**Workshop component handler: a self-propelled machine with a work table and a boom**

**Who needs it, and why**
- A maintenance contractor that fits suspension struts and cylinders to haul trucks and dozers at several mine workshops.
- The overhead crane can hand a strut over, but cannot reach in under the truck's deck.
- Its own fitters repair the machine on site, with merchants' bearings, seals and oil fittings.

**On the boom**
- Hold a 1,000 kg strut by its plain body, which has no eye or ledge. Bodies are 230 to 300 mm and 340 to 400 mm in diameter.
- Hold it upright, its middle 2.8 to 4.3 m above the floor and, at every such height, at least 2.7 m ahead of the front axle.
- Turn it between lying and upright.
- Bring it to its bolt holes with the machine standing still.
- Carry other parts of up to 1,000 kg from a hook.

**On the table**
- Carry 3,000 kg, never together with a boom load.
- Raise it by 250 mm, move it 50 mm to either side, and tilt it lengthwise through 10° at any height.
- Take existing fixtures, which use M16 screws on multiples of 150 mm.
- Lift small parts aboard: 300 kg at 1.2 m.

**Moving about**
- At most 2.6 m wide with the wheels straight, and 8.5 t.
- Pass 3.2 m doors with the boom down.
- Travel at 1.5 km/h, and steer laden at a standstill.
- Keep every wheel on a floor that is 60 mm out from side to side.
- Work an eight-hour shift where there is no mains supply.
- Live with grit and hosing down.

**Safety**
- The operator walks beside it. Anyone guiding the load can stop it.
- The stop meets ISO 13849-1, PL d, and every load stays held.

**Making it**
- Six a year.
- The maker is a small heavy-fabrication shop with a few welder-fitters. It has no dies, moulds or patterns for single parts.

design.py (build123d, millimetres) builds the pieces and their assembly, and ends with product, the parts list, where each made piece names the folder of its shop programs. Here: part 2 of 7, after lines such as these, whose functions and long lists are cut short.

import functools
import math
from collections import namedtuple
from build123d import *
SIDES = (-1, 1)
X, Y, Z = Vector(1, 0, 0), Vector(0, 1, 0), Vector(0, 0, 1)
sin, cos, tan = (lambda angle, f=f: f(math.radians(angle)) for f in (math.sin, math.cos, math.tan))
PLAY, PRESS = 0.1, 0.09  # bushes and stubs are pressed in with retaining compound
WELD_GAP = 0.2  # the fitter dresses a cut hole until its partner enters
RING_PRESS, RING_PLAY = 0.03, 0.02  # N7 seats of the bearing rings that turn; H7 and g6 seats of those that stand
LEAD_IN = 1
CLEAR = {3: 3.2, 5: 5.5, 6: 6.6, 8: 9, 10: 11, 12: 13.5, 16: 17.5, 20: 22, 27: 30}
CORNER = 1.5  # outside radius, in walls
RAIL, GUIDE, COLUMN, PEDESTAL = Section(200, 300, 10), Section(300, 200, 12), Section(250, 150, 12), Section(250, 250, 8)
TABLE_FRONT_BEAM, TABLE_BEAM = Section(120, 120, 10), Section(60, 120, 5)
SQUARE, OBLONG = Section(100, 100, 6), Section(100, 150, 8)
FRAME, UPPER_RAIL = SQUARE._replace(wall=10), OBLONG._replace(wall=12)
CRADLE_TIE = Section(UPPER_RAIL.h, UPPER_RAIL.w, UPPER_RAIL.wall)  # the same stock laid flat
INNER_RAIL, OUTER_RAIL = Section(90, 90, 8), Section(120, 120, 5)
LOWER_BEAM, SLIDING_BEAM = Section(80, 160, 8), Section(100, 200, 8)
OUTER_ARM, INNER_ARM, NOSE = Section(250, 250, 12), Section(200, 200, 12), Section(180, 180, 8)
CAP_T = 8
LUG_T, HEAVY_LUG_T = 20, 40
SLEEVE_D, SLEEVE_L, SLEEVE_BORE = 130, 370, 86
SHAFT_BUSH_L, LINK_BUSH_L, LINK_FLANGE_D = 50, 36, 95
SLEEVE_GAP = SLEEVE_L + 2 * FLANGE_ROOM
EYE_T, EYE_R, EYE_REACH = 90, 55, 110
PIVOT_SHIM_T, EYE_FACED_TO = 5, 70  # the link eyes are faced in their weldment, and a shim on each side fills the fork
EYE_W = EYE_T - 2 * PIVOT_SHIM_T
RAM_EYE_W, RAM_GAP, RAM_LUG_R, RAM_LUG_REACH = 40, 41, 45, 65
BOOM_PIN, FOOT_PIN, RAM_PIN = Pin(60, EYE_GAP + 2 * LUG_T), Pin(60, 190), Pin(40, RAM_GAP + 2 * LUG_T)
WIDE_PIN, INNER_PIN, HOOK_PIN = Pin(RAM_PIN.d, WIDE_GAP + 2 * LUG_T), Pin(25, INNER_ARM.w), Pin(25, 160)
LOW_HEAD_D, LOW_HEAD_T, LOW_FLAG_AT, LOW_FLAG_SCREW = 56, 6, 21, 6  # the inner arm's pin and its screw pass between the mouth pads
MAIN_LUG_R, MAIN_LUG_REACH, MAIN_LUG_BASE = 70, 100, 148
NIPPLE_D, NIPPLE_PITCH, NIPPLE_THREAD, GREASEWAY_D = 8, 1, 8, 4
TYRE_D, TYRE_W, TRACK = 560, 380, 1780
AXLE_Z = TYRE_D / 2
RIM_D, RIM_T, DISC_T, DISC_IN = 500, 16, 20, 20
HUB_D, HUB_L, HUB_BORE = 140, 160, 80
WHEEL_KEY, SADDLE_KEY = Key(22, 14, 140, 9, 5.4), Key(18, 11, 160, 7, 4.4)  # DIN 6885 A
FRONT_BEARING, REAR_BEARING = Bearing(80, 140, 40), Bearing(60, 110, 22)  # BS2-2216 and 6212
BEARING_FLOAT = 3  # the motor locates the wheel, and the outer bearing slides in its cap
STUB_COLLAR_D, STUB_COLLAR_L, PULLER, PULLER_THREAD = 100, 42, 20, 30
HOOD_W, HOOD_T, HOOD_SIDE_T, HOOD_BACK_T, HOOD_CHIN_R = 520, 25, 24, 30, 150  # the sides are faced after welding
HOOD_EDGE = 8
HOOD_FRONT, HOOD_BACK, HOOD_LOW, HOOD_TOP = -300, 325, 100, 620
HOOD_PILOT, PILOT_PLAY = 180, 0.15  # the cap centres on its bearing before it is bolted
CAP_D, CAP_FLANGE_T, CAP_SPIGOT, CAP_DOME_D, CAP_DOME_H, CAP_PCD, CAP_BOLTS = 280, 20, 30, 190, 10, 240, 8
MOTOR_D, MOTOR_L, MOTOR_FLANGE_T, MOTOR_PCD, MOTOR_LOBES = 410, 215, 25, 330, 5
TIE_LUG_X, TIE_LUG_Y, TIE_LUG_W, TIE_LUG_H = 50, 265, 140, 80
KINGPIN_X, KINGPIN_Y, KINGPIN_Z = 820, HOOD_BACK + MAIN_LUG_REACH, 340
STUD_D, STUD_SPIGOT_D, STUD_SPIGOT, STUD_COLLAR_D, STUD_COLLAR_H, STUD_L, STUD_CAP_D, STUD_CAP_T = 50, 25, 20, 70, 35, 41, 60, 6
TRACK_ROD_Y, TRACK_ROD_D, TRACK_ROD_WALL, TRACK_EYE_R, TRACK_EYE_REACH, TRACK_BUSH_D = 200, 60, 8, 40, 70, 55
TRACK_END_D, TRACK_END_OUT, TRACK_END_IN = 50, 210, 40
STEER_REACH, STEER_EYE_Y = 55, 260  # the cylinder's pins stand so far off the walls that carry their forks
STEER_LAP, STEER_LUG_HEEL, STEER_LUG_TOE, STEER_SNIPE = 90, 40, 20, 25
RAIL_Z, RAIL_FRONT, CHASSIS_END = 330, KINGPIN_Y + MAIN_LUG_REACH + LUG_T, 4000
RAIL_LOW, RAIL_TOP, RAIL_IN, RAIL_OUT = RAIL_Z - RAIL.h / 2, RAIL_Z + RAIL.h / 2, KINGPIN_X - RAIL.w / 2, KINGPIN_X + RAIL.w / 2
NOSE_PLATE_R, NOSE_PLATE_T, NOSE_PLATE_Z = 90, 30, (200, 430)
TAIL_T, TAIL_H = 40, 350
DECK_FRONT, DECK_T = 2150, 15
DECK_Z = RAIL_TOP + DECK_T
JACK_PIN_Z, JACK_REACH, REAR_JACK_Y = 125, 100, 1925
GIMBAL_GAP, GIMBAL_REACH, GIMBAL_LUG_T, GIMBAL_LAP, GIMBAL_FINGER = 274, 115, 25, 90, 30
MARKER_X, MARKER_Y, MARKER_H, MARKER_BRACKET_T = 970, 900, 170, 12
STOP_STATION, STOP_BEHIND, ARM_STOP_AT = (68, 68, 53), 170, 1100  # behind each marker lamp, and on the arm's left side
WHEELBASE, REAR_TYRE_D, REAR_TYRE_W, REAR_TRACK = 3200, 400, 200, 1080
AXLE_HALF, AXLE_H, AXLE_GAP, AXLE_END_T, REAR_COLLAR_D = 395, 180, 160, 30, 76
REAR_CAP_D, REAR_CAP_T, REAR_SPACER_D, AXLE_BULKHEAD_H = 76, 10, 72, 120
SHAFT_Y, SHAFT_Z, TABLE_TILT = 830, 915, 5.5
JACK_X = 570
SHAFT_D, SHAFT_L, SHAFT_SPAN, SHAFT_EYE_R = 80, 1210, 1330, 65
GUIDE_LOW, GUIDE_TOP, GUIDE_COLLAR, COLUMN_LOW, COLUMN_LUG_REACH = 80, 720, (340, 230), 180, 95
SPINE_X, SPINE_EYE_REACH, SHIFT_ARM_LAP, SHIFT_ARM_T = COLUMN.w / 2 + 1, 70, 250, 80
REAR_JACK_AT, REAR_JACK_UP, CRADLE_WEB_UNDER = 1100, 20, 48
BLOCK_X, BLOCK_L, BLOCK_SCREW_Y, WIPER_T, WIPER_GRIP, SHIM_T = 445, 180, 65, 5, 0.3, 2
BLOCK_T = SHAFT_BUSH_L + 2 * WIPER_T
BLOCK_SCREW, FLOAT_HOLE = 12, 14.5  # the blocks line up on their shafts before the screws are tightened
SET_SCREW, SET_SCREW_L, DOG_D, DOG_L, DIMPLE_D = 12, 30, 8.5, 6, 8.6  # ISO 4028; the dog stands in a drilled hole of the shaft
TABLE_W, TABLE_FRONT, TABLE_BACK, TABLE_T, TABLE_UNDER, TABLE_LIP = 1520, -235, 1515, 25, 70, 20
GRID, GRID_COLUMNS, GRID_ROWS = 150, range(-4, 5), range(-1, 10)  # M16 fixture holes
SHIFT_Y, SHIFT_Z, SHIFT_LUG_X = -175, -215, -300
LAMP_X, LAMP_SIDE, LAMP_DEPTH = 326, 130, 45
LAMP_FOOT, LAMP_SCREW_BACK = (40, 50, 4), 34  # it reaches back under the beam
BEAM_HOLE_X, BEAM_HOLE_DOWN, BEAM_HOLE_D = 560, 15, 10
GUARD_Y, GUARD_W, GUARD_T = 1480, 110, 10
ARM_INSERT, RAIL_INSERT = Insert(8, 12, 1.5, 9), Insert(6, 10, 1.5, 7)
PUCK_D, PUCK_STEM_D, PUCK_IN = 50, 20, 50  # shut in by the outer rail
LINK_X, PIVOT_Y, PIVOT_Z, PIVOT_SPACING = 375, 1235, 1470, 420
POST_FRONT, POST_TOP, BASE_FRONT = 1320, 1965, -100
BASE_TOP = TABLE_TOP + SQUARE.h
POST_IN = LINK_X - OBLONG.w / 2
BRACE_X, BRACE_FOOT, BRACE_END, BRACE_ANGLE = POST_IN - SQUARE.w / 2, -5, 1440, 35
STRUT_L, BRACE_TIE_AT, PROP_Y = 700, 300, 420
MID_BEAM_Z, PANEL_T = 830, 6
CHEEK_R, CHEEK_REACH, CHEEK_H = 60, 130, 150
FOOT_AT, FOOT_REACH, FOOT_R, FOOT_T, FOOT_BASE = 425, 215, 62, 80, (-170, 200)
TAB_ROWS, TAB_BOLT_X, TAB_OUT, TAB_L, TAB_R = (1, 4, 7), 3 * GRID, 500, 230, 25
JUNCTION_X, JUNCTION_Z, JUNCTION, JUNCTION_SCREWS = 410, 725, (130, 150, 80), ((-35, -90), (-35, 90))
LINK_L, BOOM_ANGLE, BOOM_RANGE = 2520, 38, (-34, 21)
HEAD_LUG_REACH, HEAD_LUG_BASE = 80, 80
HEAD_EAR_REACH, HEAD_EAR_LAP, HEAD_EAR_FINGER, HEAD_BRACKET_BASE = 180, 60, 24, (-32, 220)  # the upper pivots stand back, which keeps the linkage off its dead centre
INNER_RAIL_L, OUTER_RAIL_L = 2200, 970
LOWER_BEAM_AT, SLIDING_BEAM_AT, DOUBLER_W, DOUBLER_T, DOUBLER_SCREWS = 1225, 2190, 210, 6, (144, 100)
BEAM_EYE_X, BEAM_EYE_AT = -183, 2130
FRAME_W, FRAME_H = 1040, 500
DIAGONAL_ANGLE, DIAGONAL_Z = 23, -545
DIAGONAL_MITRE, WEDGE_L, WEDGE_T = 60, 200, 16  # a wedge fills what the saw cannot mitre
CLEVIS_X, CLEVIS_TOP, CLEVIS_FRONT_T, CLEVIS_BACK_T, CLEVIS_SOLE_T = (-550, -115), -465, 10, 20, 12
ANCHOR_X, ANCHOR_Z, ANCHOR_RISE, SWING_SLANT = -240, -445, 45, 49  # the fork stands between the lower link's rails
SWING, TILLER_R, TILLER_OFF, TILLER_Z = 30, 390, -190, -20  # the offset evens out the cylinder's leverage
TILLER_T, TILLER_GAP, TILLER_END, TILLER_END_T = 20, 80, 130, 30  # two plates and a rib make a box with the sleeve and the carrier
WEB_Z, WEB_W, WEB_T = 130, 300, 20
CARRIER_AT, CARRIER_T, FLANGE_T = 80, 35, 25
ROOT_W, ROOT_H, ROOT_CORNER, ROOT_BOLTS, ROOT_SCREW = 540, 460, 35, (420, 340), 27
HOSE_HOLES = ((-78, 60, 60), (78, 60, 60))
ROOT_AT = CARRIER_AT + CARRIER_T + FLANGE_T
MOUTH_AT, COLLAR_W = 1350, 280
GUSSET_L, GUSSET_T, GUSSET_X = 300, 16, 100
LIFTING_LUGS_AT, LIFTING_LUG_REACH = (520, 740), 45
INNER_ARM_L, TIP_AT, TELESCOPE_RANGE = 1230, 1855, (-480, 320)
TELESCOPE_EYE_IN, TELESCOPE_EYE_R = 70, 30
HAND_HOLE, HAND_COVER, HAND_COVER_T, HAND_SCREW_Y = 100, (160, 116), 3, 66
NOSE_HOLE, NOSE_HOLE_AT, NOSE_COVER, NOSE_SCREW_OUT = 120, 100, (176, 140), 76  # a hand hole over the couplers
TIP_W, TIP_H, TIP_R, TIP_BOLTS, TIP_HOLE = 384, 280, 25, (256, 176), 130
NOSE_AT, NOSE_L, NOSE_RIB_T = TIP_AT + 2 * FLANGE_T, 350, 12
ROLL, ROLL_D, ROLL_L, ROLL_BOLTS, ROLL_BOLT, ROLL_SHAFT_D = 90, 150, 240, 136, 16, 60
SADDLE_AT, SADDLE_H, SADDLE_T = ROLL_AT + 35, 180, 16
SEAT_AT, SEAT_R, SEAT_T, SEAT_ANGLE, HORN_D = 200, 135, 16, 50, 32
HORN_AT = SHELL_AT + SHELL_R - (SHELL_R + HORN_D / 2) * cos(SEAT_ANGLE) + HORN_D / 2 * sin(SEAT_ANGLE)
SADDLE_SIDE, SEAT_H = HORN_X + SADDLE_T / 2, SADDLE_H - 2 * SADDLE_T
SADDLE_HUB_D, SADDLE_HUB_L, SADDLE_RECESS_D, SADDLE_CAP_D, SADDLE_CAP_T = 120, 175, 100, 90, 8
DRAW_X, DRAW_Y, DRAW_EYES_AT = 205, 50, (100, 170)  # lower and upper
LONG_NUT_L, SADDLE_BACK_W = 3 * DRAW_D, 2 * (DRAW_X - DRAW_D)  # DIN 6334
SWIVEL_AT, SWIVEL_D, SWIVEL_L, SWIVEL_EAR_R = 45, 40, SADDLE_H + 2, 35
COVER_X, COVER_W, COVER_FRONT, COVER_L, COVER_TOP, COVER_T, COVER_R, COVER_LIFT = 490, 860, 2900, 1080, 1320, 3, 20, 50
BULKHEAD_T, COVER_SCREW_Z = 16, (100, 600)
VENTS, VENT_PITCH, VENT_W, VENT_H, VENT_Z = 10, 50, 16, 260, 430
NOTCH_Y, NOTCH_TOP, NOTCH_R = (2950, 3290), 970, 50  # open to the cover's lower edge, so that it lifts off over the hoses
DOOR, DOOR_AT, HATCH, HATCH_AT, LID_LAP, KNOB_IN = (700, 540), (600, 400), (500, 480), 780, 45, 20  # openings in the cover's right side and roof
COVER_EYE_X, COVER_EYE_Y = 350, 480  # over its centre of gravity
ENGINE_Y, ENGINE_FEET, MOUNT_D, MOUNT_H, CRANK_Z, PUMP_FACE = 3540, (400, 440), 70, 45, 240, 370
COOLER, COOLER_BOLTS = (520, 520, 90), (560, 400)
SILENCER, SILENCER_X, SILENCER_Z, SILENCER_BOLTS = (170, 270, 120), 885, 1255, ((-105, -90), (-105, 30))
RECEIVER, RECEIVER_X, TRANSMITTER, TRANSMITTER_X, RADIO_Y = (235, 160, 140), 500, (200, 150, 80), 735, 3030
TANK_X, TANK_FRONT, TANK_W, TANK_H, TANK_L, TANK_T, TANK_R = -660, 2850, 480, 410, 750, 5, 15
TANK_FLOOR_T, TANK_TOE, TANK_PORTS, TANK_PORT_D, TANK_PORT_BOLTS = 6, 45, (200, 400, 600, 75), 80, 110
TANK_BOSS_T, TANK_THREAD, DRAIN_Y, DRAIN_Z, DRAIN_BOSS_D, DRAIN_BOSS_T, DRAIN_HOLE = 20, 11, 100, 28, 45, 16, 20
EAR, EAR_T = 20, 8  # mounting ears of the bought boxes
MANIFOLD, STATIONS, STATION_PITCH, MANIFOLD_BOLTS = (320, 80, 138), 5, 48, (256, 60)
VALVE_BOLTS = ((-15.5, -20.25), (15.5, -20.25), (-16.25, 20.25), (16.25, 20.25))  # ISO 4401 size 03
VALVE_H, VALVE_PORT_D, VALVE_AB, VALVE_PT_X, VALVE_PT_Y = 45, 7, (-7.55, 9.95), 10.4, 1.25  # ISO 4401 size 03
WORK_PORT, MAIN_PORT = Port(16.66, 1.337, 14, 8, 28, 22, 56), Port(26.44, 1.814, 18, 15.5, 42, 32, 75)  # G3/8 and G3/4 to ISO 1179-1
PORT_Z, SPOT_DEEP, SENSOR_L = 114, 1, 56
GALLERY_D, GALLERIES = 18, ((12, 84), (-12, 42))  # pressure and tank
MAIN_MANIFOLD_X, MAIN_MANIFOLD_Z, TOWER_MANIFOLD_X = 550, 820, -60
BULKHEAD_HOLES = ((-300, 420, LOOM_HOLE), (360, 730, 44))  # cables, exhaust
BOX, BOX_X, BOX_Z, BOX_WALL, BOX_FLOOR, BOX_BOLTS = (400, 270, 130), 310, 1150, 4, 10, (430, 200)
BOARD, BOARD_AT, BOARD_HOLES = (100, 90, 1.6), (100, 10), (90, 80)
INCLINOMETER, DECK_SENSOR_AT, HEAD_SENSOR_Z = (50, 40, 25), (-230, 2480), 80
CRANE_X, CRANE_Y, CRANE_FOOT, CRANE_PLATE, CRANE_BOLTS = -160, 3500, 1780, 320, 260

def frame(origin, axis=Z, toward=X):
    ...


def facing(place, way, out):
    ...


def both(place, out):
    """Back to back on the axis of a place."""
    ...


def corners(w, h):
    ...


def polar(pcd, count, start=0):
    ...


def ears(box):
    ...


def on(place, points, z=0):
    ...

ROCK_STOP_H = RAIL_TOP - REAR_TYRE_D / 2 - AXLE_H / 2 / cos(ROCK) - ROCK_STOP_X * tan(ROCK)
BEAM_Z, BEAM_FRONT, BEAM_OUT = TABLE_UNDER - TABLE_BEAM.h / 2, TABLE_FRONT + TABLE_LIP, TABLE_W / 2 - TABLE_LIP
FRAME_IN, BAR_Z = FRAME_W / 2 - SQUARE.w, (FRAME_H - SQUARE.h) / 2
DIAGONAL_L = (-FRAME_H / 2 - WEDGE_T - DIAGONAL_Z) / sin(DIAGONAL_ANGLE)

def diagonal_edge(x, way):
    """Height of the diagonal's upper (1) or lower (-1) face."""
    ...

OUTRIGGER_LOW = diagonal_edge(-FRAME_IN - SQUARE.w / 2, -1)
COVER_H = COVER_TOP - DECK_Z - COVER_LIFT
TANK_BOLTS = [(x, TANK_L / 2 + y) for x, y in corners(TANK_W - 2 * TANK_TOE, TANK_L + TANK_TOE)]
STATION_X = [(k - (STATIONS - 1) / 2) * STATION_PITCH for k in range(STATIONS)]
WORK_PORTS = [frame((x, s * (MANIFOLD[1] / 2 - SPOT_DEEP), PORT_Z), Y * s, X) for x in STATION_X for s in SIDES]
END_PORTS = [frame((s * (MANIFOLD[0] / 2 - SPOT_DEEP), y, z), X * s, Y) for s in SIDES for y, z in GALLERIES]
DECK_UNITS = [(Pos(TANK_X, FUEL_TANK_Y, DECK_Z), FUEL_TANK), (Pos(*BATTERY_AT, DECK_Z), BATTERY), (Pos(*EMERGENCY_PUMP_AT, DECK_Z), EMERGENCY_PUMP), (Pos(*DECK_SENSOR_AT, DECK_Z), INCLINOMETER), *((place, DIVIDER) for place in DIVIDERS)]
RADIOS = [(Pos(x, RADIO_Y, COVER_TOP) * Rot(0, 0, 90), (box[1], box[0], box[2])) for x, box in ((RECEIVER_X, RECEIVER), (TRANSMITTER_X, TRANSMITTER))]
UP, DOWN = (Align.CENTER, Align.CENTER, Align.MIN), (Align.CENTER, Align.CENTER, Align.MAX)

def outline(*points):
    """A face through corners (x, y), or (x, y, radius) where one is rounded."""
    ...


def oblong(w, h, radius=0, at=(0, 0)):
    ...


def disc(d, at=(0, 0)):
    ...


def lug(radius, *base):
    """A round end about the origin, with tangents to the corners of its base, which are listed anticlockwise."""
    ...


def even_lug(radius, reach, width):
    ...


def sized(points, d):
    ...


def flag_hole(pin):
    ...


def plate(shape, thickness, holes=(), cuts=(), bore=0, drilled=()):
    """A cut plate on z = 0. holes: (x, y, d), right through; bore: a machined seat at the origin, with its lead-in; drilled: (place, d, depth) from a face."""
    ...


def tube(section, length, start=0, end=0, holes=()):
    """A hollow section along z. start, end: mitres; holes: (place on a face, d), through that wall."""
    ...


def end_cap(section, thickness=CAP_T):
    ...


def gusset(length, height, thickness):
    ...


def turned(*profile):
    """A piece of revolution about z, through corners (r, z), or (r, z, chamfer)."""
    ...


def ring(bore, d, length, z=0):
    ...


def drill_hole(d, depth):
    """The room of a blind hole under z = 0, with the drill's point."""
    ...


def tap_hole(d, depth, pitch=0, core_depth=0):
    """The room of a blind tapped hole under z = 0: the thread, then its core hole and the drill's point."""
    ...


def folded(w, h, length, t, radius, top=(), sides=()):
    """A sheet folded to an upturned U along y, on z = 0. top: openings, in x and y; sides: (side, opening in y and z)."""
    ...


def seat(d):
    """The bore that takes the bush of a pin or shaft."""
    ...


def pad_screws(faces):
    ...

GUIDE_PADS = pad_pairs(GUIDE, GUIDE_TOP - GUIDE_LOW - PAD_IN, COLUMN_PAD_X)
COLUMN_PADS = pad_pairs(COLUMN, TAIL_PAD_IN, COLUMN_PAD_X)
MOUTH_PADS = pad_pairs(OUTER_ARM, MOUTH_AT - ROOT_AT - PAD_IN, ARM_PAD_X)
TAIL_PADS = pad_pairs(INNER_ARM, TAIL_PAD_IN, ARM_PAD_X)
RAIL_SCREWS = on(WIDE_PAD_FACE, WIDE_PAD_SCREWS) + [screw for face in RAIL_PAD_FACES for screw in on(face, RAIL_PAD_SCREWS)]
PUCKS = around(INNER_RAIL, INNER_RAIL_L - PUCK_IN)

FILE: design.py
def make_nose_plate():
    return plate(even_lug(NOSE_PLATE_R, MAIN_LUG_REACH, RAIL.w - 10), NOSE_PLATE_T, [(0, 0, SLEEVE_D + WELD_GAP)])


def make_tail_plate():
    return plate(outline((-RAIL_OUT, 0), (-RAIL_OUT, -TAIL_H, 40), (RAIL_OUT, -TAIL_H, 40), (RAIL_OUT, 0)), TAIL_T, sized([(s * RAIL_IN / 2, 80 - TAIL_H) for s in SIDES], 70))  # tow holes


def make_deck():
    holes = [(COVER_X + x, ENGINE_Y + y, 12) for x, y in corners(*ENGINE_FEET)] + [(TANK_X + x, TANK_FRONT + y, 12) for x, y in TANK_BOLTS]
    holes += [(place.position.X + x, place.position.Y, 8) for place, box in DECK_UNITS for x, _ in ears(box)]
    return plate(oblong(2 * RAIL_OUT, CHASSIS_END - DECK_FRONT, 20, (0, (CHASSIS_END + DECK_FRONT) / 2)), DECK_T, holes)


def make_axle_bulkhead():
    top = RAIL_TOP - REAR_TYRE_D / 2
    half = [(MAIN_LUG_REACH, MAIN_LUG_BASE), (top - AXLE_BULKHEAD_H, 2 * MAIN_LUG_BASE), (top - AXLE_BULKHEAD_H, RAIL_IN), (top, RAIL_IN)]
    return plate(outline(*half, *((x, -y) for x, y in half[::-1])), HEAVY_LUG_T)


def make_rock_stop():
    half = [(AXLE_GAP / 2 + LUG_T, -ROCK_STOP_H), (SLEEVE_GAP / 2, -AXLE_BULKHEAD_H), (SLEEVE_GAP / 2, 0)]
    return plate(outline(*half, *((-x, y) for x, y in half[::-1])), LUG_T)


def make_jack_lug():
    top = RAIL_LOW - JACK_PIN_Z
    return plate(lug(RAM_LUG_R, (JACK_REACH + RAIL.w - 20, top - 30), (JACK_REACH + RAIL.w - 20, top), (JACK_REACH, top)), LUG_T, flag_hole(RAM_PIN), bore=RAM_PIN.d)


def make_gimbal_lug():
    """It forks over the rear cross member."""
    half = [(GIMBAL_REACH + GIMBAL_LAP, RAIL.h / 2 + GIMBAL_FINGER), (GIMBAL_REACH - GIMBAL_FINGER, RAIL.h / 2 + GIMBAL_FINGER)]
    member = oblong(RAIL.w, RAIL.h + WELD_GAP, CORNER * RAIL.wall, (GIMBAL_REACH + RAIL.w / 2, 0))
    return plate(lug(EYE_R, *((x, -y) for x, y in half[::-1]), *half), GIMBAL_LUG_T, flag_hole(RAM_PIN), [member], bore=RAM_PIN.d)


def make_guide_sleeve():
    return tube(GUIDE, GUIDE_TOP - GUIDE_LOW, holes=[(screw, CLEAR[ARM_INSERT.screw]) for screw in pad_screws(GUIDE_PADS)])


def collar(section, w, h):
    return plate(oblong(w, h, 20), FLANGE_T, cuts=[oblong(section.w + WELD_GAP, section.h + WELD_GAP, CORNER * section.wall)])


def make_guide_collar():
    return collar(GUIDE, *GUIDE_COLLAR)


def make_steering_shelf():
    """Two of them fork the steering cylinder's foot, in the corner of cross member and guide sleeve; the snipe clears the weld there"""
    shape = lug(RAM_LUG_R, (STEER_REACH, -STEER_LAP), (STEER_REACH, RAM_LUG_REACH - STEER_SNIPE), (STEER_REACH - STEER_SNIPE, RAM_LUG_REACH), (-RAM_LUG_R, RAM_LUG_REACH))
    return plate(shape.rotate(Axis.Z, 90), LUG_T, flag_hole(WIDE_PIN), bore=WIDE_PIN.d)


def make_marker_bracket():
    """The lamp stands at the origin, and the stop station behind it."""
    reach, back = MARKER_X - KINGPIN_X, STOP_BEHIND + STOP_STATION[0] / 2 + EAR + 10
    shape = outline((-45, -40, 30), (reach, -40), (reach, back), (-45, back, 30))
    return plate(shape, MARKER_BRACKET_T, [(0, 0, 12)] + [(0, STOP_BEHIND + y, 8) for y, _ in ears(STOP_STATION)])


def make_crane_pedestal():
    return tube(PEDESTAL, CRANE_FOOT - FLANGE_T - DECK_Z)


def make_crane_plate():
    return plate(oblong(CRANE_PLATE, CRANE_PLATE, 30), FLANGE_T, sized(corners(CRANE_BOLTS, CRANE_BOLTS), 20))


BULKHEAD_W, BULKHEAD_H = COVER_W - 2 * COVER_T, COVER_TOP - COVER_T - DECK_Z
BULKHEAD_EDGE_HOLES = [frame((s * BULKHEAD_W / 2, COVER_LIFT + z, BULKHEAD_T / 2), X * s, Y) for s in SIDES for z in COVER_SCREW_Z]
BULKHEAD_THREAD = 20


def bulkhead(holes, cuts=()):
    half = BULKHEAD_W / 2
    with BuildPart() as part:
        add(plate(outline((-half, 0), (half, 0), (half, BULKHEAD_H, COVER_R + 2), (-half, BULKHEAD_H, COVER_R + 2)), BULKHEAD_T, holes, cuts))
        with Locations(BULKHEAD_EDGE_HOLES):
            add(tap_hole(8, BULKHEAD_THREAD), mode=Mode.SUBTRACT)
    return part.part


def make_front_bulkhead():
    units = ((MAIN_MANIFOLD_X, MAIN_MANIFOLD_Z, corners(*MANIFOLD_BOLTS)), (BOX_X, BOX_Z, corners(*BOX_BOLTS)), (SILENCER_X, SILENCER_Z, SILENCER_BOLTS))
    return bulkhead([(x - COVER_X + u, z - DECK_Z + v, 8) for x, z, bolts in units for u, v in bolts] + list(BULKHEAD_HOLES))


def make_rear_bulkhead():
    grille = [oblong(COOLER[0] - 40, 40, 15, (0, VENT_Z + 60 * k)) for k in range(-3, 4)]
    return bulkhead([(x, VENT_Z + y, 8) for x, y in corners(*COOLER_BOLTS)], grille)


COVER_SCREWS = [(s, y, z) for y in (BULKHEAD_T / 2, COVER_L - BULKHEAD_T / 2) for s in SIDES for z in COVER_SCREW_Z]
COVER_LIP = 12  # past each bulkhead


def knob_holes(opening):
    return corners(*(size + 2 * (LID_LAP - KNOB_IN) for size in opening))


def vents(y, z):
    """Upright slots about a middle."""
    with BuildSketch() as sketch:
        with Locations((y, z)):
            with GridLocations(VENT_PITCH, 1, VENTS, 1):
                SlotOverall(VENT_H, VENT_W, rotation=90)
    return sketch.sketch


def hose_notch(grow=0):
    """In the frame of the cover's sheet."""
    (first, last), top = (y - COVER_FRONT + COVER_LIP for y in NOTCH_Y), NOTCH_TOP - DECK_Z - COVER_LIFT + grow
    return outline((first - grow, 0), (last + grow, 0), (last + grow, top, NOTCH_R + grow), (first - grow, top, NOTCH_R + grow))


def make_engine_cover():
    def opening(size, x, y):
        return [oblong(*size, 30, (x, y)), *(disc(CLEAR[8], (x + u, y + v)) for u, v in knob_holes(size))]

    top = [disc(CLEAR[8], (place.position.X - COVER_X, RADIO_Y + y - COVER_FRONT + COVER_LIP)) for place, box in RADIOS for y, _ in ears(box)]
    top += [disc(CLEAR[10], (s * COVER_EYE_X, COVER_EYE_Y + COVER_LIP)) for s in SIDES] + opening(HATCH, 0, HATCH_AT + COVER_LIP)
    sides = [(s, disc(CLEAR[8], (y + COVER_LIP, z))) for s, y, z in COVER_SCREWS] + [(1, cut) for cut in opening(DOOR, DOOR_AT[0] + COVER_LIP, DOOR_AT[1])]
    sides += [(-1, hose_notch()), (-1, vents(COVER_L - VENTS * VENT_PITCH / 2 - 100, VENT_Z))]
    return folded(COVER_W, COVER_H, COVER_L + 2 * COVER_LIP, COVER_T, COVER_R, top, sides)


def cover_lid(opening, cuts=()):
    return plate(oblong(*(size + 2 * LID_LAP for size in opening), 20), COVER_T, sized(knob_holes(opening), CLEAR[8]), cuts)


def make_cover_door():
    return cover_lid(DOOR, [vents(0, 0)])


def make_cover_hatch():
    return cover_lid(HATCH)


def make_tank_shell():
    return folded(TANK_W, TANK_H, TANK_L, TANK_T, TANK_R, [disc(TANK_PORT_D, (0, y)) for y in TANK_PORTS], [(-1, disc(DRAIN_HOLE, (DRAIN_Y, DRAIN_Z)))])


TANK_TOP_SCREWS = [(s * TANK_PORT_BOLTS / 2, 0) for s in SIDES]


def tank_flange():
    return oblong(TANK_PORT_BOLTS + 26, TANK_PORT_D + 30, 30)


def make_tank_boss():
    """Its threads are blind, so that no oil passes the gasket."""
    with BuildPart() as part:
        add(plate(tank_flange(), TANK_BOSS_T, [(0, 0, TANK_PORT_D)]))
        with Locations(on(Pos(), TANK_TOP_SCREWS, TANK_BOSS_T)):
            add(tap_hole(8, TANK_THREAD), mode=Mode.SUBTRACT)
    return part.part


def make_drain_boss():
    return plate(disc(DRAIN_BOSS_D), DRAIN_BOSS_T, [(0, 0, WORK_PORT.d)])


def make_tank_end():
    half, top = TANK_W / 2 - TANK_T - WELD_GAP / 2, TANK_H - TANK_T - WELD_GAP / 2
    return plate(outline((-half, 0), (half, 0), (half, top, TANK_R), (-half, top, TANK_R)), TANK_T)


def make_tank_floor():
    return plate(oblong(TANK_W + 20, TANK_L + 2 * TANK_TOE, 15, (0, TANK_L / 2)), TANK_FLOOR_T, sized(TANK_BOLTS, CLEAR[12]))


VALVE_THREAD = 12


def manifold_passages():
    """Drillings: (place on a face, d, depth). A and B go from each valve to the side ports; P, on the +x side of each valve as ISO 4401 has it, and T go to the galleries."""
    length, w, h = MANIFOLD
    ways = [(facing(Pos(x, y, h / 2), way, h / 2), CLEAR[8], h / 2 + 1) for x, y in corners(*MANIFOLD_BOLTS) for way in SIDES]
    ways += [(port, GALLERY_D, length / 2 + 1) for port in END_PORTS] + [(port, WORK_PORT.bore, w / 2 - abs(VALVE_AB[k % 2]) + 1) for k, port in enumerate(WORK_PORTS)]
    for x in STATION_X:
        ways += [(Pos(x, y, h), VALVE_PORT_D, h - PORT_Z) for y in VALVE_AB]
        ways += [(frame((x + s * VALVE_PT_X, VALVE_PT_Y, h), (0, VALVE_PT_Y - y, h - z), X), VALVE_PORT_D, math.hypot(VALVE_PT_Y - y, h - z)) for s, (y, z) in zip((1, -1), GALLERIES)]
    return ways


def valve_screw_places():
    return [Pos(x + u, v, MANIFOLD[2]) for x in STATION_X for u, v in VALVE_BOLTS]


def make_manifold():
    with BuildPart() as part:
        Box(*MANIFOLD, align=UP)
        for place, d, depth in manifold_passages():
            with Locations(place):
                add(drill_hole(d, depth), mode=Mode.SUBTRACT)
        for places, port in ((WORK_PORTS, WORK_PORT), (END_PORTS, MAIN_PORT)):
            with Locations(places):
                Cylinder(port.spot / 2, SPOT_DEEP, align=UP, mode=Mode.SUBTRACT)
                add(tap_hole(port.d, port.deep, port.pitch), mode=Mode.SUBTRACT)
        with Locations(valve_screw_places()):
            add(tap_hole(5, VALVE_THREAD), mode=Mode.SUBTRACT)
    return part.part


def make_stop_board():
    return plate(oblong(*BOARD[:2]), BOARD[2], sized(corners(*BOARD_HOLES), CLEAR[3]))


# ---------------------------------------------------------------- wheels, hoods, steering and rear axle

def make_wheel_rim():
    with BuildPart() as part:
        with BuildSketch():
            Circle(RIM_D / 2)
            Circle(RIM_D / 2 - RIM_T, mode=Mode.SUBTRACT)
        extrude(amount=TYRE_W / 2, both=True)
    return part.part


def make_wheel_disc():
    return plate(disc(RIM_D - 2 * RIM_T - WELD_GAP), DISC_T, [(0, 0, HUB_D + WELD_GAP)])


def make_wheel_hub():
    with BuildPart() as part:
        add(ring(HUB_BORE, HUB_D, HUB_L))
        Box(HUB_BORE + 2 * WHEEL_KEY.in_hub, WHEEL_KEY.w, HUB_L, align=UP, mode=Mode.SUBTRACT)
    return part.part


def make_wheel_stub():
    r, collar, end = (HUB_BORE + PRESS) / 2, STUB_COLLAR_D / 2, STUB_COLLAR_L + FRONT_BEARING.w
    journal = FRONT_BEARING.bore / 2 + 0.01  # m5
    with BuildPart() as part:
        add(turned((0, -HUB_L), (r, -HUB_L, 2), (r, 0), (collar, 0), (collar, STUB_COLLAR_L), (journal, STUB_COLLAR_L), (journal, end, LEAD_IN), (0, end)))
        with Locations((0, 0, end)):
            add(tap_hole(PULLER, PULLER_THREAD), mode=Mode.SUBTRACT)
    return part.part


def make_bearing_cap():
    pilot, ring_seat = (HOOD_PILOT - PILOT_PLAY) / 2, (FRONT_BEARING.d + RING_PLAY) / 2
    floor = TYRE_W / 2 + STUB_COLLAR_L + FRONT_BEARING.w + BEARING_FLOAT - HOOD_W / 2
    top = CAP_FLANGE_T + CAP_DOME_H
    with BuildPart() as part:
        add(turned((0, top), (CAP_DOME_D / 2, top, 6), (CAP_DOME_D / 2, CAP_FLANGE_T), (CAP_D / 2, CAP_FLANGE_T, 2), (CAP_D / 2, 0), (pilot, 0), (pilot, -CAP_SPIGOT, LEAD_IN),
                   (ring_seat, -CAP_SPIGOT, LEAD_IN), (ring_seat, floor), (ring_seat - 8, floor), (ring_seat - 8, floor + 2), (0, floor + 2)))
        with Locations(on(Pos(), polar(CAP_PCD, CAP_BOLTS), CAP_FLANGE_T)):
            Hole(CLEAR[16] / 2, CAP_FLANGE_T)
    return part.part


def hood_side(bolts):
    low, top = HOOD_LOW - AXLE_Z, HOOD_TOP - HOOD_T - AXLE_Z
    return plate(outline((HOOD_FRONT, low, HOOD_CHIN_R), (HOOD_BACK, low), (HOOD_BACK, top), (HOOD_FRONT, top)), HOOD_SIDE_T, sized(bolts, 16) + [(0, 0, HOOD_PILOT)])


def make_hood_motor_plate():
    return hood_side(polar(MOTOR_PCD, MOTOR_LOBES, 90))


def make_hood_outer_plate():
    return hood_side(polar(CAP_PCD, CAP_BOLTS))


def make_hood_back():
    return plate(oblong(HOOD_W - 2 * HOOD_SIDE_T, HOOD_TOP - HOOD_T - HOOD_LOW), HOOD_BACK_T)


def make_hood_top():
    with BuildPart() as part:
        add(plate(oblong(HOOD_W, HOOD_BACK - HOOD_FRONT, at=(0, (HOOD_BACK + HOOD_FRONT) / 2)), HOOD_T, [(0, TRACK_ROD_Y, STUD_SPIGOT_D)]))
        chamfer(part.edges().filter_by(Axis.Y).group_by(Axis.Z)[-1], HOOD_EDGE)
    return part.part


def make_tie_lug():
    return plate(outline((0, 0), (TIE_LUG_W, 0), (TIE_LUG_W, 12), (45, TIE_LUG_H, 25), (0, TIE_LUG_H, 15)), LUG_T, [(42, 34, 36)])


def make_steering_lug():
    """Two of them fork the steering rod's eye. They reach round the right hood's inner rear corner, and are welded on once its side is faced"""
    back, wall = HOOD_BACK - STEER_EYE_Y, -STEER_REACH
    shape = lug(RAM_LUG_R, (-RAM_LUG_R, wall), (back, wall), (back, wall - STEER_LAP), (back + STEER_LUG_TOE, wall - STEER_LAP), (back + STEER_LUG_HEEL, wall / 2))
    return plate(shape, LUG_T, flag_hole(WIDE_PIN), bore=WIDE_PIN.d)


STUD_THREAD, STUB_THREAD = 24, 36


def make_steering_stud():
    r, spigot, top = (STUD_D - PLAY) / 2, (STUD_SPIGOT_D - WELD_GAP) / 2, STUD_COLLAR_H + STUD_L
    with BuildPart() as part:
        add(turned((0, -STUD_SPIGOT), (spigot, -STUD_SPIGOT, LEAD_IN), (spigot, 0), (STUD_COLLAR_D / 2, 0), (STUD_COLLAR_D / 2, STUD_COLLAR_H, 2), (r, STUD_COLLAR_H), (r, top, LEAD_IN), (0, top)))
        with Locations((0, 0, top)):
            add(tap_hole(12, STUD_THREAD), mode=Mode.SUBTRACT)
    return part.part


def make_stud_cap():
    return plate(disc(STUD_CAP_D), STUD_CAP_T, [(0, 0, CLEAR[12])])

def make_track_rod():
    with BuildPart() as part:
        with BuildSketch():
            Circle(TRACK_ROD_D / 2)
            Circle(TRACK_ROD_D / 2 - TRACK_ROD_WALL, mode=Mode.SUBTRACT)
        extrude(amount=TRACK - 2 * (TRACK_EYE_REACH + TRACK_END_OUT))
    return part.part


def make_track_rod_end():
    """Its spigot enters the tube"""
    spigot, end = (TRACK_ROD_D - WELD_GAP) / 2 - TRACK_ROD_WALL, TRACK_END_OUT + TRACK_END_IN
    return turned((0, 0), (TRACK_END_D / 2, 0), (TRACK_END_D / 2, TRACK_END_OUT), (spigot, TRACK_END_OUT), (spigot, end, LEAD_IN), (0, end))


def make_track_eye():
    return plate(even_lug(TRACK_EYE_R, TRACK_EYE_REACH, TRACK_ROD_D + 10), RAM_EYE_W, bore=TRACK_BUSH_D)


def make_axle_plate():
    return plate(oblong(AXLE_H, 2 * AXLE_HALF), LUG_T, [(0, 0, SLEEVE_D + WELD_GAP)])


def make_axle_end():
    return plate(oblong(AXLE_H, AXLE_GAP + 2 * LUG_T, 10), AXLE_END_T, [(0, 0, REAR_BEARING.bore)])


REAR_COLLAR_L = REAR_TRACK / 2 - REAR_TYRE_W / 2 - AXLE_HALF - AXLE_END_T


def make_rear_stub():
    spigot, r, end = (REAR_BEARING.bore - WELD_GAP) / 2, (REAR_BEARING.bore - RING_PLAY) / 2, REAR_COLLAR_L + REAR_TYRE_W - 1  # short, so that the cap clamps the inner rings and their spacer
    with BuildPart() as part:
        add(turned((0, -AXLE_END_T), (spigot, -AXLE_END_T, LEAD_IN), (spigot, 0), (REAR_COLLAR_D / 2, 0), (REAR_COLLAR_D / 2, REAR_COLLAR_L), (r, REAR_COLLAR_L), (r, end, LEAD_IN), (0, end)))
        with Locations((0, 0, end)):
            add(tap_hole(16, STUB_THREAD), mode=Mode.SUBTRACT)
    return part.part


REAR_SPACER_BORE, REAR_SPACER_L = REAR_BEARING.bore + 0.5, REAR_TYRE_W - 2 * REAR_BEARING.w


def make_rear_spacer():
    return ring(REAR_SPACER_BORE, REAR_SPACER_D, REAR_SPACER_L)


def make_rear_cap():
    return plate(disc(REAR_CAP_D), REAR_CAP_T, [(0, 0, CLEAR[16])])


# ---------------------------------------------------------------- guide column, cradle and table

def make_guide_column():
    return tube(COLUMN, SHAFT_Z - COLUMN_LUG_REACH - LUG_T - COLUMN_LOW, holes=[(screw, 10) for screw in pad_screws(COLUMN_PADS)])


def make_column_cap():
    return end_cap(COLUMN, LUG_T)


COLUMN_SET_SCREW = frame((-SHAFT_EYE_R, 0, HEAVY_LUG_T / 2), -X, Y)
SPINE_SET_SCREW = frame((0, -SHAFT_EYE_R, SHAFT_BUSH_L / 2), -Y, X)


def make_column_lug():
    return plate(even_lug(SHAFT_EYE_R, COLUMN_LUG_REACH, COLUMN.h - 30), HEAVY_LUG_T, bore=SHAFT_D + PLAY, drilled=[(COLUMN_SET_SCREW, SET_SCREW, SHAFT_EYE_R)])


FRONT_DIMPLES, REAR_DIMPLES = ([frame((0, SHAFT_D / 2, s * z), Y, X) for z in places for s in SIDES] for places in (((COLUMN.w - HEAVY_LUG_T) / 2, JACK_X), (SPINE_X + SHAFT_BUSH_L / 2,)))


def cross_shaft(dimples):
    with BuildPart() as part:
        Cylinder(SHAFT_D / 2, SHAFT_L)
        with Locations(dimples):
            add(drill_hole(DIMPLE_D, DOG_L + 1), mode=Mode.SUBTRACT)
    return part.part


def make_front_shaft():
    return cross_shaft(FRONT_DIMPLES)


def make_rear_shaft():
    return cross_shaft(REAR_DIMPLES)


def make_cradle_spine():
    return plate(oblong(SHAFT_SPAN - 2 * SPINE_EYE_REACH, 2 * SHAFT_EYE_R, at=(SHAFT_SPAN / 2, 0)), SHAFT_BUSH_L)


SPINE_NIPPLE = frame((0, -SHAFT_EYE_R, SHAFT_BUSH_L / 2), -Y, X)


def make_cradle_front_eye():
    return plate(even_lug(SHAFT_EYE_R, SPINE_EYE_REACH, 2 * SHAFT_EYE_R), SHAFT_BUSH_L, bore=seat(SHAFT_D), drilled=[(SPINE_NIPPLE, NIPPLE_D, SHAFT_EYE_R)])


def make_cradle_rear_eye():
    return plate(even_lug(SHAFT_EYE_R, SPINE_EYE_REACH, 2 * SHAFT_EYE_R), SHAFT_BUSH_L, bore=SHAFT_D + PLAY, drilled=[(SPINE_SET_SCREW, SET_SCREW, SHAFT_EYE_R)])


def make_cradle_tie():
    return tube(CRADLE_TIE, 2 * SPINE_X)


def make_cradle_web():
    """Two of them carry the rear jack's pin between the spines."""
    top = SHAFT_EYE_R - REAR_JACK_UP
    return plate(oblong(2 * SPINE_X, top + CRADLE_WEB_UNDER, at=(0, (top - CRADLE_WEB_UNDER) / 2)), LUG_T, flag_hole(WIDE_PIN), bore=WIDE_PIN.d)


def make_shift_arm():
    toe, heel, low, lap = SHIFT_Y - 50, SHIFT_Y + 65, SHIFT_Z - 50, (SPINE_EYE_REACH, SPINE_EYE_REACH + SHIFT_ARM_LAP)
    return plate(outline((toe, low, 15), (heel, low), (lap[1], -SHAFT_EYE_R), (lap[1], 30), (lap[0], 30), (lap[0], -SHAFT_EYE_R - 10, 10), (toe, SHIFT_Z + 55, 15)), SHIFT_ARM_T)


BLOCK_UNDER, BLOCK_REACH = SHAFT_EYE_R + 5, TABLE_UNDER - SHIM_T
BLOCK_H = BLOCK_UNDER + BLOCK_REACH
BLOCK_SCREWS = [frame((-BLOCK_UNDER, s * BLOCK_SCREW_Y, BLOCK_T / 2), -X, Y) for s in SIDES]
BLOCK_NIPPLE = frame((-BLOCK_UNDER, 0, BLOCK_T / 2), -X, Y)


def make_table_block():
    """Its foot faces +x."""
    holes = [(BLOCK_NIPPLE, NIPPLE_D, BLOCK_UNDER), *((screw, FLOAT_HOLE, BLOCK_H) for screw in BLOCK_SCREWS)]
    return plate(oblong(BLOCK_H, BLOCK_L, at=(BLOCK_REACH - BLOCK_H / 2, 0)), BLOCK_T, bore=seat(SHAFT_D), drilled=holes)


def make_block_shim():
    """The fitter picks its thickness, 1 to 3, so that the welded table lies on all four blocks."""
    return plate(oblong(BLOCK_T, BLOCK_L), SHIM_T, sized([(0, s * BLOCK_SCREW_Y) for s in SIDES], FLOAT_HOLE))


TABLE_SCREWS = [(s * BLOCK_X, y + k * BLOCK_SCREW_Y) for y in (0, SHAFT_SPAN) for s in SIDES for k in SIDES]


def make_table_top():
    fixtures = [(GRID * i, GRID * j, 16) for i in GRID_COLUMNS for j in GRID_ROWS]
    return plate(oblong(TABLE_W, TABLE_BACK - TABLE_FRONT, 15, (0, (TABLE_BACK + TABLE_FRONT) / 2)), TABLE_T, fixtures + sized(TABLE_SCREWS, BLOCK_SCREW))


LAMP_HOLE = frame((LAMP_SCREW_BACK - TABLE_FRONT_BEAM.w / 2, -TABLE_FRONT_BEAM.h / 2, BEAM_OUT - TABLE_BEAM.w + LAMP_X), -Y, X)

BEAM_HOLES = [frame((-TABLE_FRONT_BEAM.w / 2, -BEAM_HOLE_DOWN, BEAM_OUT - TABLE_BEAM.w + s * BEAM_HOLE_X), -X, Y) for s in SIDES]


def make_table_front_beam():
    return tube(TABLE_FRONT_BEAM, 2 * BEAM_OUT - 2 * TABLE_BEAM.w, holes=[(LAMP_HOLE, 8), *((hole, BEAM_HOLE_D) for hole in BEAM_HOLES)])


def make_table_rear_beam():
    return tube(TABLE_BEAM, 2 * BEAM_OUT - 2 * TABLE_BEAM.w)


SIDE_BEAM_L = TABLE_BACK - 5 - BEAM_FRONT - 2 * CAP_T
RIB_L = SHAFT_SPAN - BLOCK_L - 40


def make_table_side_beam():
    return tube(TABLE_BEAM, SIDE_BEAM_L)


def make_table_beam_cap():
    return end_cap(TABLE_BEAM)


def make_table_rib():
    return tube(TABLE_BEAM, RIB_L)


def make_shift_lug():
    return plate(even_lug(RAM_LUG_R, TABLE_UNDER - TABLE_FRONT_BEAM.h - SHIFT_Z, 100), LUG_T, flag_hole(RAM_PIN), bore=RAM_PIN.d)


def make_cable_guard():
    half = TABLE_BEAM.h / 2 - 5
    return plate(outline((0, -half), (GUARD_W, -half, 20), (GUARD_W, half, 20), (0, half)), GUARD_T, [(GUARD_W - 40, 0, 40)])


# ---------------------------------------------------------------- tower

def make_base_front():
    return tube(SQUARE, 2 * POST_IN)


def make_base_rail():
    return tube(SQUARE, POST_FRONT - BASE_FRONT - SQUARE.w)


def make_base_rear():
    return tube(OBLONG, 2 * LINK_X + OBLONG.w)


def make_square_cap():
    return end_cap(SQUARE)


def make_oblong_cap():
    return end_cap(OBLONG)


POST_HOLES = [frame((JUNCTION_X + x - LINK_X, -OBLONG.h / 2, JUNCTION_Z + z - BASE_TOP), -Y, X) for x, z in JUNCTION_SCREWS]
MID_BEAM_HOLES = [frame((y, OBLONG.h / 2, POST_IN + TOWER_MANIFOLD_X + x), Y, X) for x, y in corners(*MANIFOLD_BOLTS)]


def make_tower_post():
    return tube(OBLONG, POST_TOP - BASE_TOP, holes=[(hole, 8) for hole in POST_HOLES])


def make_mid_beam():
    return tube(OBLONG, 2 * POST_IN, holes=[(hole, 8) for hole in MID_BEAM_HOLES])


def make_top_beam():
    return tube(SQUARE, 2 * POST_IN)


def make_tower_panel():
    return plate(oblong(2 * POST_IN, MID_BEAM_Z - OBLONG.h / 2 - BASE_TOP), PANEL_T)


def make_brace():
    return tube(SQUARE, (BRACE_END - BRACE_FOOT) / cos(BRACE_ANGLE), BRACE_ANGLE - 90, BRACE_ANGLE)


def make_brace_cap():
    return plate(oblong(SQUARE.w, SQUARE.h / cos(BRACE_ANGLE), CORNER * SQUARE.wall), CAP_T)


def make_centre_strut():
    return tube(SQUARE, STRUT_L, BRACE_ANGLE - 90)


def make_brace_tie():
    return tube(SQUARE, BRACE_X - SQUARE.w)


def make_strut_prop():
    return tube(SQUARE, (PROP_Y - BRACE_FOOT) * tan(BRACE_ANGLE) - SQUARE.h / 2 / cos(BRACE_ANGLE), 0, BRACE_ANGLE)


def make_lift_foot():
    return plate(lug(FOOT_R - 10, (FOOT_REACH, FOOT_BASE[0]), (FOOT_REACH, FOOT_BASE[1])), FOOT_T, cuts=[disc(2 * FOOT_R + WELD_GAP)])


def make_foot_boss():
    return ring(seat(FOOT_PIN.d), 2 * FOOT_R, EYE_T)


def make_tower_cheek():
    return plate(even_lug(CHEEK_R, CHEEK_REACH, CHEEK_H), LUG_T, flag_hole(BOOM_PIN), bore=BOOM_PIN.d)


def make_tower_tab():
    out = TAB_OUT - POST_IN
    return plate(outline((0, -TAB_L / 2), (out, -TAB_L / 2, TAB_R), (out, TAB_L / 2, TAB_R), (0, TAB_L / 2)), LUG_T, sized([(TAB_BOLT_X - POST_IN, s * GRID / 2) for s in SIDES], CLEAR[16]))


def make_tab_gusset():
    return gusset(TAB_OUT - POST_IN - TAB_R, SQUARE.h - LUG_T - 10, GUSSET_T)


# ---------------------------------------------------------------- boom

def link_eye_outline():
    return even_lug(EYE_R, EYE_REACH, 2 * EYE_R)


def make_link_eye():
    r = seat(BOOM_PIN.d) / 2
    with BuildPart() as part:
        add(plate(link_eye_outline(), EYE_T, [(0, 0, 2 * r)]))
        with Locations(both(Pos(0, 0, EYE_T / 2), EYE_W / 2)):
            Box(2 * EYE_FACED_TO, 2 * EYE_FACED_TO, PIVOT_SHIM_T, align=UP, mode=Mode.SUBTRACT)
            Cone(r, r + LEAD_IN, LEAD_IN, align=DOWN, mode=Mode.SUBTRACT)
    return part.part


def make_upper_rail():
    return tube(UPPER_RAIL, LINK_L - 2 * (EYE_REACH + CAP_T))


def make_upper_rail_cap():
    return end_cap(UPPER_RAIL)


def make_upper_beam():
    return tube(OBLONG, 2 * POST_IN)


SENSOR_HOLES = [frame((0, OBLONG.h / 2, POST_IN + x), Y, X) for x, _ in ears(INCLINOMETER)]


def make_sensor_beam():
    return tube(OBLONG, 2 * POST_IN, holes=[(hole, 8) for hole in SENSOR_HOLES])


def make_head_lug():
    return plate(even_lug(EYE_R, HEAD_LUG_REACH, HEAD_LUG_BASE), LUG_T, flag_hole(BOOM_PIN), bore=BOOM_PIN.d)


def make_head_ear():
    """It forks over the top bar; y points down."""
    top, low = PIVOT_SPACING / 2 - FRAME_H / 2, PIVOT_SPACING / 2 - FRAME_H / 2 + FRAME.h
    end = HEAD_EAR_REACH + HEAD_EAR_LAP
    bar = oblong(FRAME.w, FRAME.h + WELD_GAP, CORNER * FRAME.wall, (HEAD_EAR_REACH + FRAME.w / 2, (top + low) / 2))
    return plate(lug(EYE_R, (end, top - HEAD_EAR_FINGER), (end, low + HEAD_EAR_FINGER)), LUG_T, cuts=[bar], bore=BOOM_PIN.d)


def make_head_bracket():
    """It stands on the back of a post; y points down."""
    return plate(lug(EYE_R, *((HEAD_EAR_REACH, y) for y in HEAD_BRACKET_BASE)), LUG_T, flag_hole(BOOM_PIN), bore=BOOM_PIN.d)


DOUBLER_X = LINK_X - DOUBLER_SCREWS[0] / 2
RAIL_DOUBLER_HOLES = [frame((0, -INNER_RAIL.h / 2, LOWER_BEAM_AT - EYE_REACH + s * DOUBLER_SCREWS[1] / 2), -Y, X) for s in SIDES]
BEAM_DOUBLER_HOLES = [frame((-LOWER_BEAM.w / 2, y, LINK_X - INNER_RAIL.w / 2 + x), -X, Y) for x, y in corners(2 * (LINK_X - DOUBLER_SCREWS[0]), DOUBLER_SCREWS[1])]
BEAM_EYE_HOLE = frame((-SLIDING_BEAM.w / 2, BEAM_EYE_AT - SLIDING_BEAM_AT, LINK_X - OUTER_RAIL.w / 2 + BEAM_EYE_X), -X, Z)


def make_inner_rail():
    return tube(INNER_RAIL, INNER_RAIL_L, holes=[(face, PUCK_STEM_D) for face in PUCKS] + [(hole, 8) for hole in RAIL_DOUBLER_HOLES])


def make_lower_beam():
    return tube(LOWER_BEAM, 2 * LINK_X - INNER_RAIL.w, holes=[(hole, 8) for hole in BEAM_DOUBLER_HOLES])


def make_doubler():
    return plate(oblong(DOUBLER_W, LOWER_BEAM.h - 2 * CORNER * LOWER_BEAM.wall, 10), DOUBLER_T, sized(corners(*DOUBLER_SCREWS), CLEAR[8]))


def make_outer_rail():
    return tube(OUTER_RAIL, OUTER_RAIL_L, holes=[(screw, CLEAR[RAIL_INSERT.screw]) for screw in RAIL_SCREWS])


def make_outer_rail_cap():
    return end_cap(OUTER_RAIL)


def make_sliding_beam():
    return tube(SLIDING_BEAM, 2 * LINK_X - OUTER_RAIL.w, holes=[(BEAM_EYE_HOLE, 10)])


# ---------------------------------------------------------------- head frame and yoke

def make_frame_bar():
    return tube(FRAME, 2 * FRAME_IN)


FRAME_POST_HOLES = [frame((-FRAME.w / 2, 0, FRAME_H / 2 - CAP_T + HEAD_SENSOR_Z + z), -X, Y) for z, _ in ears(INCLINOMETER)]


def make_frame_post():
    return tube(FRAME, FRAME_H - 2 * CAP_T, holes=[(hole, 8) for hole in FRAME_POST_HOLES])


def make_frame_cap():
    return end_cap(FRAME)


def make_outrigger_post():
    return tube(FRAME, FRAME_H / 2 - CAP_T - OUTRIGGER_LOW, DIAGONAL_ANGLE)


def make_frame_diagonal():
    return tube(FRAME, DIAGONAL_L, DIAGONAL_ANGLE, -DIAGONAL_MITRE)


WEDGE_ANGLE = 90 - DIAGONAL_ANGLE - DIAGONAL_MITRE


def make_diagonal_wedge():
    with BuildPart() as part:
        Box(WEDGE_L, SQUARE.h, 2 * WEDGE_T, align=UP)
        split(bisect_by=Plane((0, 0, WEDGE_T), z_dir=(-sin(WEDGE_ANGLE), 0, cos(WEDGE_ANGLE))), keep=Keep.BOTTOM)
    return part.part


def clevis_outline(rise=0):
    left, right = CLEVIS_X
    top = [(x, diagonal_edge(x, 1) + rise) for x in (right, -FRAME_IN)]
    return outline((left, diagonal_edge(left, -1)), (right, diagonal_edge(right, -1)), *top, (-FRAME_IN, CLEVIS_TOP + rise), (left, CLEVIS_TOP + rise, 15))


def make_outrigger_front():
    return plate(clevis_outline(), CLEVIS_FRONT_T)


def make_outrigger_back():
    return plate(clevis_outline(ANCHOR_RISE), CLEVIS_BACK_T)


def make_outrigger_sole():
    length = (CLEVIS_X[1] - CLEVIS_X[0]) / cos(DIAGONAL_ANGLE)
    return plate(oblong(length, SQUARE.w + CLEVIS_FRONT_T + CLEVIS_BACK_T, 5, (length / 2, 0)), CLEVIS_SOLE_T)


def root_outline():
    with BuildSketch() as sketch:
        Rectangle(ROOT_W, ROOT_H)
        chamfer(sketch.vertices(), ROOT_CORNER)
        fillet(sketch.vertices(), ROOT_CORNER / 2)
    return sketch.sketch


def make_carrier_plate():
    return plate(root_outline(), CARRIER_T, sized(corners(*ROOT_BOLTS), ROOT_SCREW) + list(HOSE_HOLES))


def make_yoke_web():
    return plate(outline((-CARRIER_AT, -WEB_W / 2), (0, -CARRIER_AT), (0, CARRIER_AT), (-CARRIER_AT, WEB_W / 2)), WEB_T, cuts=[disc(SLEEVE_D + WELD_GAP)])


TILLER_L = TILLER_R - RAM_LUG_REACH - TILLER_END_T


def make_tiller():
    near, far = (TILLER_OFF + s * (TILLER_END / 2 - 5) for s in (1, -1))
    return plate(outline((-CARRIER_AT, far), (TILLER_L, far), (TILLER_L, near), (40, 95), (-CARRIER_AT, WEB_W / 2)), TILLER_T, [(0, 0, SLEEVE_D + WELD_GAP)])


def make_tiller_rib():
    return plate(oblong(CARRIER_AT + TILLER_L, TILLER_GAP, at=((TILLER_L - CARRIER_AT) / 2, 0)), WEB_T)


def make_tiller_end():
    return plate(oblong(TILLER_END, TILLER_END, 5), TILLER_END_T)


# ---------------------------------------------------------------- arm, nose, saddle and hook attachment

def make_root_flange():
    return plate(root_outline(), FLANGE_T, sized(corners(*ROOT_BOLTS), CLEAR[ROOT_SCREW]) + list(HOSE_HOLES))


INNER_PIN_AT = INNER_ARM_L - TELESCOPE_EYE_IN
INNER_PIN_HOLES = [(frame((s * INNER_ARM.w / 2, 0, INNER_PIN_AT), X * s, Y), INNER_PIN.d) for s in SIDES]
INNER_FLAG_HOLE = INNER_PIN_HOLES[0][0] * Pos(LOW_FLAG_AT, 0)
HAND_HOLE_PLACE = frame((-OUTER_ARM.w / 2, 0, RAM_LUG_REACH), -X, Y)  # to the telescope cylinder's foot pin and valve
HAND_SCREWS = [(s * HAND_SCREW_Y, 0) for s in SIDES]
ARM_SIDE_SCREWS = on(HAND_HOLE_PLACE, HAND_SCREWS) + on(frame((-OUTER_ARM.w / 2, 0, ARM_STOP_AT - ROOT_AT), -X, Z), ears(STOP_STATION))


def make_outer_arm():
    return tube(OUTER_ARM, MOUTH_AT - ROOT_AT, holes=[(screw, CLEAR[ARM_INSERT.screw]) for screw in pad_screws(MOUTH_PADS)] + [(screw, 8) for screw in ARM_SIDE_SCREWS] + [(HAND_HOLE_PLACE, HAND_HOLE)])


def make_hand_cover():
    return plate(oblong(*HAND_COVER, 20), HAND_COVER_T, sized(HAND_SCREWS, CLEAR[8]))


def make_mouth_collar():
    return collar(OUTER_ARM, COLLAR_W, COLLAR_W)


def make_root_gusset():
    return gusset(GUSSET_L, (ROOT_H - OUTER_ARM.h) / 2 - 10, GUSSET_T)


def make_lifting_lug():
    return plate(even_lug(42, LIFTING_LUG_REACH, 150), GUSSET_T, [(0, 0, 36)])


def make_inner_arm():
    return tube(INNER_ARM, INNER_ARM_L, holes=[(screw, 10) for screw in pad_screws(TAIL_PADS)] + [*INNER_PIN_HOLES, (INNER_FLAG_HOLE, LOW_FLAG_SCREW)])


def make_tip_flange():
    return plate(oblong(TIP_W, TIP_H, TIP_R), FLANGE_T, sized(corners(*TIP_BOLTS), 20) + [(0, 0, TIP_HOLE)])


def make_nose_flange():
    return plate(oblong(TIP_W, TIP_H, TIP_R), FLANGE_T, sized(corners(*TIP_BOLTS), CLEAR[20]) + [(0, 0, TIP_HOLE)])


NOSE_HOLE_PLACE = frame((0, NOSE.h / 2, NOSE_HOLE_AT), Y, Z)
NOSE_COVER_SCREWS = [(s * NOSE_SCREW_OUT, 0) for s in SIDES]


def make_nose_box():
    return tube(NOSE, NOSE_L, holes=[(NOSE_HOLE_PLACE, NOSE_HOLE), *((screw, 8) for screw in on(NOSE_HOLE_PLACE, NOSE_COVER_SCREWS))])


def make_nose_cover():
    return plate(oblong(*NOSE_COVER, 20), HAND_COVER_T, sized(NOSE_COVER_SCREWS, CLEAR[8]))


def make_nose_rib():
    return gusset(NOSE_L - 20, (TIP_W - NOSE.w) / 2 - 10, NOSE_RIB_T)


def make_nose_keel():
    return gusset(NOSE_L - 20, (TIP_H - NOSE.h) / 2 - 5, NOSE_RIB_T)


def make_nose_end():
    return plate(oblong(NOSE.w, NOSE.h, CORNER * NOSE.wall), LUG_T, sized(corners(ROLL_BOLTS, ROLL_BOLTS), ROLL_BOLT) + [(0, 0, ROLL_D + 2)])


CHEEK_END = HORN_AT - HORN_D / 2


def make_saddle_back():
    return plate(oblong(SADDLE_BACK_W, SADDLE_H), LUG_T, [(0, 0, SADDLE_HUB_D + WELD_GAP)])


def make_saddle_cheek():
    return plate(oblong(CHEEK_END - LUG_T, SEAT_H, at=((CHEEK_END + LUG_T) / 2, 0)), SADDLE_T)


SWIVEL_SEATS = [(s * DRAW_X, SWIVEL_AT) for s in SIDES]
